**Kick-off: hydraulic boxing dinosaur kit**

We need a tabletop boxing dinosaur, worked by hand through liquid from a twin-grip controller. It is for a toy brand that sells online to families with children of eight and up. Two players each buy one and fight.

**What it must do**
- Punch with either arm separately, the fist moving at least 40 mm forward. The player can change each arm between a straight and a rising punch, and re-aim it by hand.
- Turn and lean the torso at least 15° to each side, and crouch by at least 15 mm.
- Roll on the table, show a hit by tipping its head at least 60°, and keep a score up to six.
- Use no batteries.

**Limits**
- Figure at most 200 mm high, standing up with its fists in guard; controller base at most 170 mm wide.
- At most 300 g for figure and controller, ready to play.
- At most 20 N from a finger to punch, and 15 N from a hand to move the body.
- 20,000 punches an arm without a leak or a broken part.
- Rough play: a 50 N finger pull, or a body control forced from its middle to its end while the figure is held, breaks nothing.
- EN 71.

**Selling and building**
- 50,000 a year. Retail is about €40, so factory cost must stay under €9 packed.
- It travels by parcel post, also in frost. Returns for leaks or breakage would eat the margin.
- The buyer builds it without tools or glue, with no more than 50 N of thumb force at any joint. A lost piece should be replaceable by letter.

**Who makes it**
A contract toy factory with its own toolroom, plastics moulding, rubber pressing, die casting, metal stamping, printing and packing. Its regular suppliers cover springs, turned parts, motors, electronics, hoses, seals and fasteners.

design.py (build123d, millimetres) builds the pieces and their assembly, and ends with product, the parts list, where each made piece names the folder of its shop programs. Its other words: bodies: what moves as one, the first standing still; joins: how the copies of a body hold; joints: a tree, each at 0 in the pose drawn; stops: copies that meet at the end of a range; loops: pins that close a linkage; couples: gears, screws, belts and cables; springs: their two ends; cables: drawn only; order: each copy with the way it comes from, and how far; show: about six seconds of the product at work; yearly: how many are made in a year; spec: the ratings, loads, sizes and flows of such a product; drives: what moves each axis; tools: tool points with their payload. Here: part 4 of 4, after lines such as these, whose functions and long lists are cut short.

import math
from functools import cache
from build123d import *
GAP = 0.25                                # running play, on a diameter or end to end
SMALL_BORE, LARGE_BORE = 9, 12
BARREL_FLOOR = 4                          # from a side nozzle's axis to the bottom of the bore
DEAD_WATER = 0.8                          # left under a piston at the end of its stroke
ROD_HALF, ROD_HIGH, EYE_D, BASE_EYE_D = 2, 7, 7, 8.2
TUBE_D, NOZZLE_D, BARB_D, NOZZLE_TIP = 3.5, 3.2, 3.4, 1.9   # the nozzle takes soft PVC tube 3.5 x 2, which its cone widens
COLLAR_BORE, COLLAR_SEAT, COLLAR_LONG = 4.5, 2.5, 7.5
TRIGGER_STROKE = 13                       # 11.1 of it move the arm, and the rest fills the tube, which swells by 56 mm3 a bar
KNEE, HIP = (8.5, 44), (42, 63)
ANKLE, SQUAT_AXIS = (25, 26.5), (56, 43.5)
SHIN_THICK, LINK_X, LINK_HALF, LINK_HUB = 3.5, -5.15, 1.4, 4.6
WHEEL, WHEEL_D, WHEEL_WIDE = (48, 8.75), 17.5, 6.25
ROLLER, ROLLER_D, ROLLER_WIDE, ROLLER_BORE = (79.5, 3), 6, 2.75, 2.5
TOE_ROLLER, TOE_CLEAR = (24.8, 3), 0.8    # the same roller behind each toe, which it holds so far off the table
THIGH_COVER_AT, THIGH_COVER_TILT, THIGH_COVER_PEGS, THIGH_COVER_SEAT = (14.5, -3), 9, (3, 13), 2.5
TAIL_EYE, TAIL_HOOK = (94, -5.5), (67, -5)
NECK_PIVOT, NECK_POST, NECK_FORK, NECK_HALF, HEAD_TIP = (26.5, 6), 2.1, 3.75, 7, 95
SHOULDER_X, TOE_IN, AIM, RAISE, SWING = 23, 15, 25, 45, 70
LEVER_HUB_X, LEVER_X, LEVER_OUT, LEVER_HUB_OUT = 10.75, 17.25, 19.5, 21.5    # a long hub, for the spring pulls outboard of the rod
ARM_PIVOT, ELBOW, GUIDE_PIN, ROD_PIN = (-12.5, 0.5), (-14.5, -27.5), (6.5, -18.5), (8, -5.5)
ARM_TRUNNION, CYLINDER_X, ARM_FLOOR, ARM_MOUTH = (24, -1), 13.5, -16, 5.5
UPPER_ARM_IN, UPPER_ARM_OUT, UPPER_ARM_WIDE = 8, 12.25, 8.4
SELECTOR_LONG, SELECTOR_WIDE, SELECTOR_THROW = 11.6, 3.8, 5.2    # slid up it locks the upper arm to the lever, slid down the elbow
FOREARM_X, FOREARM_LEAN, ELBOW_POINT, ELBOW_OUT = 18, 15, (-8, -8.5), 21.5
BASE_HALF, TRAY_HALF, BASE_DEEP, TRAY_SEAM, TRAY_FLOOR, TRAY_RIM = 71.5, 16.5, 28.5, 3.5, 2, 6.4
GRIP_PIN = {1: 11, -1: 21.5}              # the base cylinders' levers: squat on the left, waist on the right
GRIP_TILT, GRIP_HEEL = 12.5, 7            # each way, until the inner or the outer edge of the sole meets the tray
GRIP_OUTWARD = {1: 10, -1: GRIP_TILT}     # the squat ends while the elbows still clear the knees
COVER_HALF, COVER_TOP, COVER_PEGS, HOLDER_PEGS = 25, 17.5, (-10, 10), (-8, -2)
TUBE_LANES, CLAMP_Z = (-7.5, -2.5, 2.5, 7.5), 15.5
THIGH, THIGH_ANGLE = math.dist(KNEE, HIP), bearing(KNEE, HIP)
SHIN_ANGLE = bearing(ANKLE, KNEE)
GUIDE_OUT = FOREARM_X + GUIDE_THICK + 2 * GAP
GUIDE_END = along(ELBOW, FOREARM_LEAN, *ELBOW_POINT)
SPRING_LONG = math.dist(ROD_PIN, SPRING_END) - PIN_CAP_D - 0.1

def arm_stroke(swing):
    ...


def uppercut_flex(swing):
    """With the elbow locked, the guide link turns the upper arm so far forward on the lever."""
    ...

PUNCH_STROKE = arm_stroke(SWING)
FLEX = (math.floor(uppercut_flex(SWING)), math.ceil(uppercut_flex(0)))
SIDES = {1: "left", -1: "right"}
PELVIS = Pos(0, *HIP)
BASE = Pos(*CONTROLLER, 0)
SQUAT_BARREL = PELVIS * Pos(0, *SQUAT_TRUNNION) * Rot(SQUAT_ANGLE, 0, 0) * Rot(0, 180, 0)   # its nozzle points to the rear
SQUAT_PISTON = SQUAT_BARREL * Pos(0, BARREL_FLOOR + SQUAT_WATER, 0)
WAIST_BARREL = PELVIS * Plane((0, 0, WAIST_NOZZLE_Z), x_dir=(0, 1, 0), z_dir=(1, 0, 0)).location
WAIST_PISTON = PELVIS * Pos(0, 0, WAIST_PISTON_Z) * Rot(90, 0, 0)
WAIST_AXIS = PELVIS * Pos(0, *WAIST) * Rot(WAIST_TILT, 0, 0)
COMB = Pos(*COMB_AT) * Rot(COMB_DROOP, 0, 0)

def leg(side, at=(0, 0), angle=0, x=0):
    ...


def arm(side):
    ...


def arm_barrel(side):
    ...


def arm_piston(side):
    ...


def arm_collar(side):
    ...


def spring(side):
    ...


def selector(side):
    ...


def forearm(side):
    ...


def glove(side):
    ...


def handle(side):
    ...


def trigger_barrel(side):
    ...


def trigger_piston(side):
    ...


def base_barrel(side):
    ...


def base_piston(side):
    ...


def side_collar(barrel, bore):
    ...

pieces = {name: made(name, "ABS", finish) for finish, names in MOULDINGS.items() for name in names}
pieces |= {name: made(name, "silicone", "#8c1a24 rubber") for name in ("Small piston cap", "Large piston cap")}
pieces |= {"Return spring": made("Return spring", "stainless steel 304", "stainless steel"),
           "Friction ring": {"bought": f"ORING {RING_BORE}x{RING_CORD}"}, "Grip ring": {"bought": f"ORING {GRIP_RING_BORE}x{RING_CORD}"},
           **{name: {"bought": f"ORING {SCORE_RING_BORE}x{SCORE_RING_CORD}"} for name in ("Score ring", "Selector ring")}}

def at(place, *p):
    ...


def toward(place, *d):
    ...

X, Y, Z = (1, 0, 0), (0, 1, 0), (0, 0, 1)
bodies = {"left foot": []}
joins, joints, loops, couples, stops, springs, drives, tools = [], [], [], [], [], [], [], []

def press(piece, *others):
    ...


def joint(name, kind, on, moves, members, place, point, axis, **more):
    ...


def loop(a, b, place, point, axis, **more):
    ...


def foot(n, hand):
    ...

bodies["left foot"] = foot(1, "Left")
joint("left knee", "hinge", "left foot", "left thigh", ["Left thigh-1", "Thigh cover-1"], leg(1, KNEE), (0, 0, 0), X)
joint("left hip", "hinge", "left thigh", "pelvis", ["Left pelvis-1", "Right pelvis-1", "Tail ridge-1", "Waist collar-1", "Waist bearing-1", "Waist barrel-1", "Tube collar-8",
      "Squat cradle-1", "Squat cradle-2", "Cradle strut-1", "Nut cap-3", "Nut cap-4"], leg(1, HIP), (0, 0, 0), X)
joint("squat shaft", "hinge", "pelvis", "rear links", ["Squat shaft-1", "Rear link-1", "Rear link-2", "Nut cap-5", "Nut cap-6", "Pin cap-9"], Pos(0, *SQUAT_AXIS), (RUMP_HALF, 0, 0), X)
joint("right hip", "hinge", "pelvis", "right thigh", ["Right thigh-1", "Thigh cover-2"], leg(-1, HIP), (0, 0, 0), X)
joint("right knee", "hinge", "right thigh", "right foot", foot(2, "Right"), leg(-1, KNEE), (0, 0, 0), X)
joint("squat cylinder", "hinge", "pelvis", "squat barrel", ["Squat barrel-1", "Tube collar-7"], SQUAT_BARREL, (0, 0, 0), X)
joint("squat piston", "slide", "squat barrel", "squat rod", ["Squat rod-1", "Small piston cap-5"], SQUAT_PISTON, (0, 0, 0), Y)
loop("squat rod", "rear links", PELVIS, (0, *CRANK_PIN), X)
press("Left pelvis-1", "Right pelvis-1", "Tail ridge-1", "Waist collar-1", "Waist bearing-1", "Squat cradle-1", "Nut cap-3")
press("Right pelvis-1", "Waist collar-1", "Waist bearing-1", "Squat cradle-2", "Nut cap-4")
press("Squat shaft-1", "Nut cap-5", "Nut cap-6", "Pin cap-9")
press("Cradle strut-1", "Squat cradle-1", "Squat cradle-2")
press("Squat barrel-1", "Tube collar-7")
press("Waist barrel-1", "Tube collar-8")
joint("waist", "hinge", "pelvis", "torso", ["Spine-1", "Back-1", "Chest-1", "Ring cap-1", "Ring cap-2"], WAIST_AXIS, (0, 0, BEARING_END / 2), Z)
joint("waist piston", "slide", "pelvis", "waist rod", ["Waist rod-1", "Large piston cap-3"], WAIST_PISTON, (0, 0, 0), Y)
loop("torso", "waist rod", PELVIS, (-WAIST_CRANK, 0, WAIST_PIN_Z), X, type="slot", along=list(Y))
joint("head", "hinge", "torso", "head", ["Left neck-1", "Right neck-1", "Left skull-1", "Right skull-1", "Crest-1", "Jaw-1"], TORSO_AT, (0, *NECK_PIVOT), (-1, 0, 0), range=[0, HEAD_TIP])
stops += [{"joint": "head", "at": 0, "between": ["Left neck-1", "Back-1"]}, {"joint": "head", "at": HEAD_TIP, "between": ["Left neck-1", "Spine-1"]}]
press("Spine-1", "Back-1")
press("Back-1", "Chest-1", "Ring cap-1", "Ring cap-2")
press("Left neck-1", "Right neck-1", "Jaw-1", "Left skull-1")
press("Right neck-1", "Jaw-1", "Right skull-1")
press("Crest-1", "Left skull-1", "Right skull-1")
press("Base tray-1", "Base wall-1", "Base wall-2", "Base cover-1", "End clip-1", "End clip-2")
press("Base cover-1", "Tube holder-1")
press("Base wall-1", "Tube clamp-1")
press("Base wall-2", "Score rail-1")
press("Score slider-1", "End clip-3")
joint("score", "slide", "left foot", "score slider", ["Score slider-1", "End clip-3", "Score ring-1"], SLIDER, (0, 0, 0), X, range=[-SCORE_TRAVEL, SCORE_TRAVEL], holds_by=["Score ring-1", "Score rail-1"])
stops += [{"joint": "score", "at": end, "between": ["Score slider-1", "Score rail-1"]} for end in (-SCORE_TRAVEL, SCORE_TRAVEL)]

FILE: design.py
for n, (s, side) in enumerate(SIDES.items(), 1):
    hand, a, back = side.capitalize(), arm(s), (-1, 0, 0)
    bracket, lever, upper, fore = (f"{hand} {name}-1" for name in ("arm bracket", "shoulder lever", "upper arm", "forearm"))
    ring, bolt = [f"Friction ring-{5 * (n - 1) + k}" for k in range(1, 6)], f"Punch selector-{n}"

    loop(f"{side} foot", "rear links", leg(s, ANKLE, x=LINK_X), (0, 0, 0), X)
    joint(f"{side} wheel", "hinge", f"{side} foot", f"{side} wheel", [f"Wheel-{n}"], leg(s, WHEEL, x=GAP + WHEEL_WIDE / 2), (0, 0, 0), X)
    joint(f"{side} heel roller", "hinge", f"{side} foot", f"{side} heel roller", [f"Heel roller-{n}"], leg(s, ROLLER, x=GAP + ROLLER_WIDE / 2), (0, 0, 0), X)
    joint(f"{side} toe roller", "hinge", f"{side} foot", f"{side} toe roller", [f"Heel roller-{2 + n}"], leg(s, TOE_ROLLER, x=GAP + ROLLER_WIDE / 2), (0, 0, 0), X)
    press(f"{hand} foot frame-1", *foot(n, hand)[1:])
    press(f"{hand} thigh-1", f"Thigh cover-{n}")

    # the rings slip on the stud or in their seat, whichever gives first; they count to the seat's body
    joint(f"{side} aim", "hinge", "torso", f"{side} knuckle", [f"Knuckle-{n}", f"Nut cap-{6 + n}", *ring[:2]], a, (0, 0, 0), (0, 0, s), range=[TOE_IN - AIM, TOE_IN + AIM], holds_by=[ring[0], "Back-1"])
    joint(f"{side} raise", "hinge", f"{side} knuckle", f"{side} bracket", [bracket, f"{hand} carrier-1", f"Nut cap-{12 + n}", f"Pin cap-{4 + n}", *ring[2:4]], a, (s * CYLINDER_X, 0, 0), back, range=[0, RAISE], holds_by=[ring[2], f"Knuckle-{n}"])
    joint(f"{side} swing", "hinge", f"{side} bracket", f"{side} lever", [lever, f"Pin cap-{2 + n}"], a, (s * LEVER_X, 0, 0), back)
    # the selector locks either the flex, for a straight, or the elbow, for an uppercut; half way it frees both, to change over
    joint(f"{side} flex", "hinge", f"{side} lever", f"{side} upper arm", [upper, f"Nut cap-{8 + n}", f"Nut cap-{10 + n}"], a, (s * LEVER_X, *ARM_PIVOT), back, range=list(FLEX),
          after={f"{side} selector": SELECTOR_THROW / 2, f"{side} trigger": 6.55}, holds_by=[bolt, lever])
    joint(f"{side} selector", "slide", f"{side} upper arm", f"{side} selector", [bolt, f"Pin cap-{6 + n}", f"Selector ring-{n}"], selector(s), (UPPER_ARM_OUT - 1, 0, 0), Y, range=[0, SELECTOR_THROW],
          holds_by=[f"Selector ring-{n}", upper])
    joint(f"{side} elbow", "hinge", f"{side} upper arm", f"{side} forearm", [fore, f"{hand} armour-1", f"Pin cap-{n}"], forearm(s), (0, 0, 0), X)
    joint(f"{side} wrist", "hinge", f"{side} forearm", f"{side} glove", [f"Pegged glove half-{n}", f"Socket glove half-{n}", ring[4]], glove(s), (0, 0, 0.5), Z, holds_by=[ring[4], fore])
    joint(f"{side} guide", "hinge", f"{side} bracket", f"{side} guide link", [f"{hand} guide link-1"], a, (s * (GUIDE_OUT + FOREARM_X) / 2, *GUIDE_PIN), X)
    joint(f"{side} arm cylinder", "hinge", f"{side} bracket", f"{side} arm barrel", [f"Arm barrel-{n}", f"Tube collar-{n}"], arm_barrel(s), (0, 0, 0), X)
    joint(f"{side} arm piston", "slide", f"{side} arm barrel", f"{side} arm rod", [f"Arm rod-{n}", f"Small piston cap-{n}"], arm_piston(s), (0, 0, 0), Y)
    loop(f"{side} guide link", f"{side} forearm", a, (s * (GUIDE_OUT + FOREARM_X) / 2, *GUIDE_END), X)
    loop(f"{side} arm rod", f"{side} lever", a, (s * CYLINDER_X, *ROD_PIN), X)
    stops += [{"joint": f"{side} aim", "at": TOE_IN + end, "between": [f"Knuckle-{n}", "Back-1"]} for end in (-AIM, AIM)]
    stops += [{"joint": f"{side} raise", "at": end, "between": [bracket, f"Knuckle-{n}"]} for end in (0, RAISE)]
    stops += [{"joint": f"{side} flex", "at": end, "between": [upper, lever]} for end in FLEX]
    stops += [{"joint": f"{side} selector", "at": end, "between": [bolt, upper]} for end in (0, SELECTOR_THROW)]
    springs.append({"copy": f"Return spring-{n}", "from": [f"{side} lever", at(spring(s), 0, 0, 0)], "to": [f"{side} bracket", at(spring(s), 0, 0, SPRING_LONG)]})
    tools.append({"on": f"Pegged glove half-{n}", "at": at(glove(s), 0.5, 2, 22.5), "payload_kg": 0})
    press(f"Knuckle-{n}", f"Nut cap-{6 + n}")
    press(bracket, f"{hand} carrier-1", f"Nut cap-{12 + n}")
    press(f"{hand} carrier-1", f"Pin cap-{4 + n}")
    press(lever, f"Pin cap-{2 + n}")
    press(upper, f"Nut cap-{8 + n}", f"Nut cap-{10 + n}")
    press(bolt, f"Pin cap-{6 + n}")
    press(fore, f"{hand} armour-1", f"Pin cap-{n}")
    press(f"Pegged glove half-{n}", f"Socket glove half-{n}")
    press(f"Arm barrel-{n}", f"Tube collar-{n}")

    joint(f"{side} grip", "hinge", "left foot", f"{side} grip", [f"{hand} grip-1", f"{hand} grip strip-1", f"Trigger guide-{n}", f"Barrel retainer-{n}", f"Trigger barrel-{n}", f"Tube collar-{2 + n}"], handle(s), (0, 0, 0), Y, range=[-GRIP_TILT, GRIP_OUTWARD[s]], holds_by=[f"Grip ring-{2 * n}", f"{hand} grip-1"])
    joint(f"{side} trigger", "slide", f"{side} grip", f"{side} trigger", [f"Trigger rod-{n}", f"Button-{n}", f"Small piston cap-{2 + n}"], trigger_piston(s), (0, 0, 0), (0, -1, 0), range=[0, TRIGGER_STROKE], holds_by="hand", after={f"{side} flex": 0})
    joint(f"{side} base cylinder", "hinge", "left foot", f"{side} base barrel", [f"Base barrel-{n}", f"Barrel cap-{n}", f"Tube collar-{4 + n}"], base_barrel(s), (0, 0, 0), X)
    joint(f"{side} base piston", "slide", f"{side} base barrel", f"{side} base rod", [f"Base rod-{n}", f"Large piston cap-{n}"], base_piston(s), (0, 0, 0), (0, -1, 0))
    loop(f"{side} base rod", f"{side} grip", handle(s), (0, 0, GRIP_PIN[s]), Y)
    stops += [{"joint": f"{side} trigger", "at": 0, "between": [f"Trigger rod-{n}", f"{hand} grip-1"]}, {"joint": f"{side} trigger", "at": TRIGGER_STROKE, "between": [f"Button-{n}", f"{hand} grip-1"]}]
    stops += [{"joint": f"{side} grip", "at": end, "between": [f"{hand} grip-1", "Base tray-1"]} for end in (-GRIP_TILT, GRIP_OUTWARD[s])]
    couples.append({"follows": f"{side} arm piston", "drive": f"{side} trigger", "ratio": round(PUNCH_STROKE / TRIGGER_STROKE, 3), "cable": True})
    press(f"{hand} grip-1", f"{hand} grip strip-1", f"Trigger guide-{n}", f"Barrel retainer-{n}", f"Trigger barrel-{n}")
    press(f"Trigger barrel-{n}", f"Tube collar-{2 + n}")
    press(f"Trigger rod-{n}", f"Button-{n}")
    press(f"Base barrel-{n}", f"Barrel cap-{n}", f"Tube collar-{4 + n}")

# ---------------------------------------------------------------- the four tubes
# There is no electric supply: the player's hands drive four closed water circuits, each one master, one tube and one slave.
#   right trigger (bore 9) - blue tube - right arm (bore 9), returned by its spring
#   right grip (bore 12) - clear tube - waist (bore 12)
#   left grip (bore 12) - blue tube - squat (bore 9)
#   left trigger (bore 9) - blue tube - left arm (bore 9), returned by its spring
GROUND = "left foot"


def run(body, place, *points):
    """Points of a tube on one body: (x, y, z), or (x, y, z, direction) where it is guided."""
    return [[body, at(place, *p[:3]), toward(place, *p[3]) if p[3:] else None] for p in points]


def tube(finish, *runs):
    """Where nothing guides it, a tube heads evenly between its neighbouring points."""
    points = [point for part in runs for point in part]
    for before, point, after in zip(points, points[1:], points[2:]):
        a, b = Vector(point[1]) - Vector(before[1]), Vector(after[1]) - Vector(point[1])
        point[2] = point[2] or [round(c, 3) for c in (a.normalized() * b.length + b.normalized() * a.length).normalized()]
    return {"d": TUBE_D, "finish": finish, "through": points}


def on_nozzle(body, collar_at, leaving):
    return run(body, collar_at, (0, 0, COLLAR_LONG, (0, 0, 1 if leaving else -1)))


def harness(lane):
    """Through the comb, the clamp on the front wall and the holder on the cover."""
    x, over = TUBE_LANES[lane], COVER_TOP + 2 + TUBE_D / 2
    return (run(GROUND, COMB, (x, -6, 0, Y), (x, 6, 0, Y))
            + run(GROUND, BASE, (x, -54, 33), (x, -BASE_DEEP - 1, CLAMP_Z, Y), (x, -14, over, (0, 1, 0.15)), (x, 13, over, Y)))


def into_grip(side):
    """Up the inside of the grip to its trigger barrel."""
    body, collar_at = f"{SIDES[side]} grip", side_collar(trigger_barrel(side), SMALL_BORE)
    return run(body, handle(side), (-side * 11, -2, 44)) + on_nozzle(body, collar_at, False)


BLUE_TUBE, CLEAR_TUBE = "#1c62b0 rubber", "#d5d9dc rubber"
cables = [
    tube(BLUE_TUBE, on_nozzle("right arm barrel", arm_collar(-1), True),
         run("pelvis", PELVIS, (-52, 64, 50), (-45, 70, 26), (-28, 76, 10), (-20, 100, -3), (-13, 120, -12)),
         harness(0), run(GROUND, BASE, (-10, 23, 27), (-21, 21, 36), (-33, 9, 43)), into_grip(-1)),
    tube(CLEAR_TUBE, on_nozzle("pelvis", side_collar(WAIST_BARREL, LARGE_BORE), True),
         run("pelvis", PELVIS, (26, 9, -25), (20, 24, -27), (9, 36, -20), (-4, 56, -10), (-11, 68, -4), (-11, 96, -10), (-7, 118, -14)),
         harness(1), run(GROUND, BASE, (-1, 24, 31), (-2, 19, 43), (-8, 5, 41)), on_nozzle("right base barrel", side_collar(base_barrel(-1), LARGE_BORE), False)),
    tube(BLUE_TUBE, on_nozzle("squat barrel", side_collar(SQUAT_BARREL, SMALL_BORE), True),
         run("pelvis", PELVIS, (0, 47, -43), (2, 56, -34), (13, 60, -24), (21, 51, -14), (8, 47, -4), (0, 55, -5), (0, *TAIL_HOOK, Y), (-6, 82, -7), (-7, 97, -10), (-2, 118, -14)),
         harness(2), run(GROUND, BASE, (6, 24, 31), (11, 19, 43), (15, 5, 42)), on_nozzle("left base barrel", side_collar(base_barrel(1), LARGE_BORE), False)),
    tube(BLUE_TUBE, on_nozzle("left arm barrel", arm_collar(1), True),
         run("pelvis", PELVIS, (51, 60, 54), (31, 75, 27), (16, 90, 0), (0, *TAIL_EYE, (-1, 0.05, 0)), (-13, 102, -5), (-8, 116, -5), (3, 128, -11)),
         harness(3), run(GROUND, BASE, (16, 24, 23), (30, 22, 27), (42, 9, 35)), into_grip(1))]


def water_side(name, rod, piston_at, barrel_at=None):
    """From a piston's face to its nozzle; a side nozzle takes the water round a corner."""
    corner = run(name, barrel_at, (0, BARREL_FLOOR, 0, (0, -1, 0)), (0, 1, 0, (0, -1, 0)), (0, 0, 1, Z)) if barrel_at else []
    return run(rod, piston_at, (0, 0, 0, (0, -1, 0))) + corner


def water(in_tube, slave, master):
    return {"d": 1, "finish": "clear", "through": slave + in_tube["through"] + [[body, point, [-c for c in heading]] for body, point, heading in reversed(master)]}


slaves = [water_side("right arm barrel", "right arm rod", arm_piston(-1)), water_side("pelvis", "waist rod", WAIST_PISTON, WAIST_BARREL),
          water_side("squat barrel", "squat rod", SQUAT_PISTON, SQUAT_BARREL), water_side("left arm barrel", "left arm rod", arm_piston(1))]
masters = [water_side("right grip", "right trigger", trigger_piston(-1), trigger_barrel(-1)), water_side("right base barrel", "right base rod", base_piston(-1), base_barrel(-1)),
           water_side("left base barrel", "left base rod", base_piston(1), base_barrel(1)), water_side("left grip", "left trigger", trigger_piston(1), trigger_barrel(1))]
cables += list(map(water, cables, slaves, masters))


# ---------------------------------------------------------------- order of assembly
UP, DOWN, LEFT, RIGHT, FRONT, REAR = (0, 0, 1), (0, 0, -1), (1, 0, 0), (-1, 0, 0), (0, -1, 0), (0, 1, 0)


def put(name, source=None, travel=30):
    return {"put": [name], **({"from": list(source), "travel": travel} if source else {})}


def group(name, *steps):
    return {"group": name, "steps": list(steps)}


def capped(place, rod, cap):
    """The cap is stretched over the rod's head."""
    joins.append([cap, rod, "snap"])
    return [put(rod), put(cap, toward(place, 0, -1, 0), 10)]


def cylinder(name, place, barrel, rod, cap, *more):
    return [group(f"{name} piston", *capped(place, rod, cap)), group(name, put(barrel), put(f"@{name} piston", toward(place, *Y), 35), *more)]


# The kit's oil goes on the piston caps, on the spine's journal, neck, tip and lugs, and on the waist rod's ball and guide, as they go in
order = [
    *cylinder("squat cylinder", SQUAT_BARREL, "Squat barrel-1", "Squat rod-1", "Small piston cap-5", put("Tube collar-7", toward(SQUAT_BARREL, *Z), 12)),
    *cylinder("waist cylinder", WAIST_PISTON, "Waist barrel-1", "Waist rod-1", "Large piston cap-3", put("Tube collar-8", LEFT, 12), put("Waist collar-1", FRONT)),
    group("waist", put("Waist bearing-1"), put("Spine-1", toward(WAIST_AXIS, *Z)) | {"turn": {"at": at(WAIST_AXIS, 0, 0, 0), "axis": toward(WAIST_AXIS, *Z), "angle": 90}}),
    group("right pelvis", put("Right pelvis-1"), put("Squat cradle-2", LEFT)),
    put("Left pelvis-1"), put("Squat cradle-1", RIGHT), put("Squat shaft-1", RIGHT, 90), put("@squat cylinder", RIGHT, 60), put("Pin cap-9", RIGHT),
    put("Cradle strut-1", RIGHT), put("@waist cylinder", RIGHT, 60), put("@waist", RIGHT, 60), put("Tail ridge-1", RIGHT), put("@right pelvis", RIGHT, 60),
    put("Back-1", FRONT, 60), put("Chest-1", FRONT),
    group("left neck", put("Left neck-1"), put("Jaw-1", RIGHT)), group("left skull", put("Left skull-1"), put("Crest-1", RIGHT)),
    put("@left neck", LEFT, 50), put("Right neck-1", RIGHT), put("@left skull", LEFT, 40), put("Right skull-1", RIGHT, 40)]

for n, (s, side) in enumerate(SIDES.items(), 1):
    hand, out, arm_out = side.capitalize(), (s, 0, 0), toward(arm(s), s, 0, 0)
    ring = [f"Friction ring-{5 * (n - 1) + k}" for k in range(1, 6)]
    order += [
        group(f"{side} foot", put(f"{hand} foot frame-1"), put(f"Wheel-{n}", out), put(f"Heel roller-{n}", out), put(f"Heel roller-{2 + n}", out), put(f"{hand} foot cheek-1", out),
              put(f"Shin cover-{n}", toward(leg(s, KNEE, SHIN_ANGLE), *Z)), put(f"Toe-{n}", FRONT)),
        group(f"{side} thigh", put(f"{hand} thigh-1"), put(f"Thigh cover-{n}", toward(leg(s, KNEE, THIGH_ANGLE + THIGH_COVER_TILT), *Z))),
        put(f"Rear link-{n}", out), put(f"Nut cap-{4 + n}", out), put(f"@{side} foot", out, 40), put(f"@{side} thigh", out), put(f"Nut cap-{n}", out), put(f"Nut cap-{2 + n}", out),
        put(f"Ring cap-{2 + n}", (-s, 0, 0), 10),
        *cylinder(f"{side} arm cylinder", arm_barrel(s), f"Arm barrel-{n}", f"Arm rod-{n}", f"Small piston cap-{n}", put(f"Tube collar-{n}", toward(arm_collar(s), *Z), 12)),
        group(f"{side} selector", put(f"Punch selector-{n}"), put(f"Selector ring-{n}", toward(selector(s), *RIGHT), 10)),
        group(f"{side} upper arm", put(f"{hand} upper arm-1"), put(f"@{side} selector", arm_out), put(f"Pin cap-{6 + n}", toward(selector(s), *RIGHT), 10), put(f"{hand} shoulder lever-1", arm_out)),
        group(f"{side} forearm", put(f"{hand} forearm-1"), put(f"{hand} armour-1", toward(forearm(s), *FRONT)), put(ring[4], toward(forearm(s), *Z), 10),
              put(f"Pegged glove half-{n}", toward(glove(s), *LEFT)), put(f"Socket glove half-{n}", toward(glove(s), *RIGHT))),
        put(f"Knuckle-{n}", UP, 15), put(ring[1], UP, 12), put(ring[0], UP, 12), put(f"Ring cap-{n}", UP, 10),
        *[put(name, arm_out, 45) for name in (*ring[2:4], f"{hand} arm bracket-1", f"@{side} arm cylinder", f"{hand} carrier-1", f"@{side} upper arm", f"@{side} forearm", f"{hand} guide link-1",
          f"Nut cap-{6 + n}", f"Nut cap-{8 + n}", f"Nut cap-{10 + n}", f"Pin cap-{n}", f"Nut cap-{12 + n}", f"Return spring-{n}", f"Pin cap-{2 + n}", f"Pin cap-{4 + n}")]]

order.append(put("Base tray-1", REAR))
for n, (s, side) in enumerate(SIDES.items(), 1):
    hand, inward, barrel = side.capitalize(), (-s, 0, 0), base_barrel(s)
    order += [
        *cylinder(f"{side} trigger cylinder", trigger_barrel(s), f"Trigger barrel-{n}", f"Trigger rod-{n}", f"Small piston cap-{2 + n}", put(f"Tube collar-{2 + n}", toward(trigger_barrel(s), *Z), 12)),
        group(f"{side} grip shell", put(f"{hand} grip-1"), put(f"@{side} trigger cylinder", inward), put(f"Barrel retainer-{n}", inward), put(f"Trigger guide-{n}", inward),
              put(f"Button-{n}", toward(trigger_barrel(s), *Y)), put(f"{hand} grip strip-1", inward)),
        group(f"{side} grip", *capped(barrel, f"Base rod-{n}", f"Large piston cap-{n}"), put(f"Base barrel-{n}", toward(barrel, 0, -1, 0), 35), put(f"Barrel cap-{n}", toward(barrel, *Y)),
              put(f"Tube collar-{4 + n}", toward(barrel, *Z), 12),
              {"put": [f"@{side} grip shell"], "path": [[0, -2 * ROD_HALF - 2.2, 0], toward(barrel, 0, 30, 0)],
               "aside": {name: toward(barrel, 0, -8, 0) for name in (f"Base barrel-{n}", f"Barrel cap-{n}", f"Tube collar-{4 + n}")}}),
        put(f"@{side} grip", UP, 40)]
order += [
    put("Base cover-1", UP), put("Tube holder-1", UP), *[put(f"Grip ring-{n}", source, 12) for n, source in enumerate(2 * (REAR, FRONT), 1)],
    put("Base wall-1", FRONT), put("Base wall-2", REAR), put("End clip-1", LEFT), put("End clip-2", RIGHT), put("Tube clamp-1", FRONT),
    group("scoreboard", put("Score slider-1"), put("Score ring-1", DOWN, 10), put("Score rail-1", DOWN), put("End clip-3", DOWN)), put("@scoreboard", REAR), put("Tube comb-1", UP)]

couples += [{"follows": "squat piston", "drive": "left base piston", "ratio": (LARGE_BORE / SMALL_BORE) ** 2, "cable": True},
            {"follows": "waist piston", "drive": "right base piston", "ratio": 1, "cable": True}]


def beat(seconds, **moves):
    guard = {f"{side} {control}": 0 for side in SIDES.values() for control in ("trigger", "grip", "aim", "raise", "selector", "flex")} | {"head": 0}
    return {"move": guard | {name.replace("_", " "): value for name, value in moves.items()}, "seconds": seconds}


def uppercut(seconds, swing, **moves):
    """The right arm with its elbow locked: only the trigger is worked, and the flex follows."""
    return beat(seconds, right_selector=SELECTOR_THROW, right_trigger=round(TRIGGER_STROKE * arm_stroke(swing) / PUNCH_STROKE, 2), right_flex=round(uppercut_flex(swing), 1), **PRESET, **moves)


PRESET, UNLOCKED, UNFOLDED = {"right_raise": 25, "right_aim": 10}, {"right_selector": SELECTOR_THROW / 2}, {"right_flex": round(uppercut_flex(0), 1)}
SWINGS, SQUATTED, STANDING = range(0, SWING + 1, SWING // 5), GRIP_OUTWARD[1], -GRIP_TILT
show = [beat(0.4, left_trigger=TRIGGER_STROKE), beat(0.5, right_trigger=TRIGGER_STROKE), beat(0.7, left_grip=SQUATTED, right_grip=12), beat(0.7, left_grip=SQUATTED, right_grip=-12),
        beat(0.4, **UNLOCKED), beat(0.4, **UNLOCKED, **UNFOLDED, **PRESET), uppercut(0.4, 0, left_grip=SQUATTED),
        *[uppercut(0.1, swing, left_grip=round(SQUATTED + (STANDING - SQUATTED) * swing / SWING, 1)) | {"steady": True} for swing in SWINGS[1:]],
        *[uppercut(0.1, swing, left_grip=round(STANDING * swing / SWING, 1)) | {"steady": True} for swing in SWINGS[-2::-1]],
        uppercut(0.5, 0, head=HEAD_TIP), beat(0.5, **UNLOCKED, **UNFOLDED), beat(0.4, **UNLOCKED), beat(0.2)]

PUNCH_BAR, BODY_BAR, BLOCKED_BAR = 2.5, 1.5, 8.5   # the last builds up if a grip is forced to its stop while the figure is held
flows = []
for name, barrel, rod, bore, working, speed, piston_at, collar_at in (
        ("left arm piston", "Arm barrel-1", "Arm rod-1", SMALL_BORE, PUNCH_BAR, 50, arm_piston(1), arm_collar(1)),
        ("right arm piston", "Arm barrel-2", "Arm rod-2", SMALL_BORE, PUNCH_BAR, 50, arm_piston(-1), arm_collar(-1)),
        ("squat piston", "Squat barrel-1", "Squat rod-1", SMALL_BORE, BODY_BAR, 15, SQUAT_PISTON, side_collar(SQUAT_BARREL, SMALL_BORE)),
        ("waist piston", "Waist barrel-1", "Waist rod-1", LARGE_BORE, BODY_BAR, 18, WAIST_PISTON, side_collar(WAIST_BARREL, LARGE_BORE))):
    force = round(working / 10 * math.pi * bore ** 2 / 4, 1)
    drives.append({"joint": name, "by": [barrel, rod], "rated": force, "peak": 2 * force, "speed": speed})
    flows.append({"of": "water", "bar": working, "in": at(collar_at, 0, 0, COLLAR_LONG - 1.5), "out": at(piston_at, 0, -DEAD_WATER / 2, 0), "bore": 1})

spec = {"grams": 290, "use": "toy", "flows": flows,
        "work": [{"drive": f"{side} trigger", "by": "finger", "out": f"{side} swing", "travel": SWING} for side in SIDES.values()]
        + [{"drive": "left grip", "by": "hand", "out": "left knee", "travel": 40}, {"drive": "right grip", "by": "hand", "out": "waist", "travel": 60}],
        "loads": [{"in": name, "bar": BLOCKED_BAR} for name in ("Arm barrel-1", "Trigger barrel-1", "Base barrel-1", "Squat barrel-1", "Waist barrel-1")]
        + [{"joint": "waist piston", "newtons": round(BLOCKED_BAR / 10 * math.pi * LARGE_BORE ** 2 / 4)}]}

product = {"name": "Hydraulic boxing dinosaur robot toy", "yearly": 50000, "pieces": pieces, "bodies": bodies, "joins": joins, "joints": joints, "loops": loops,
           "couples": couples, "stops": stops, "springs": springs, "cables": cables, "tools": tools, "drives": drives, "spec": spec, "order": order, "show": show}
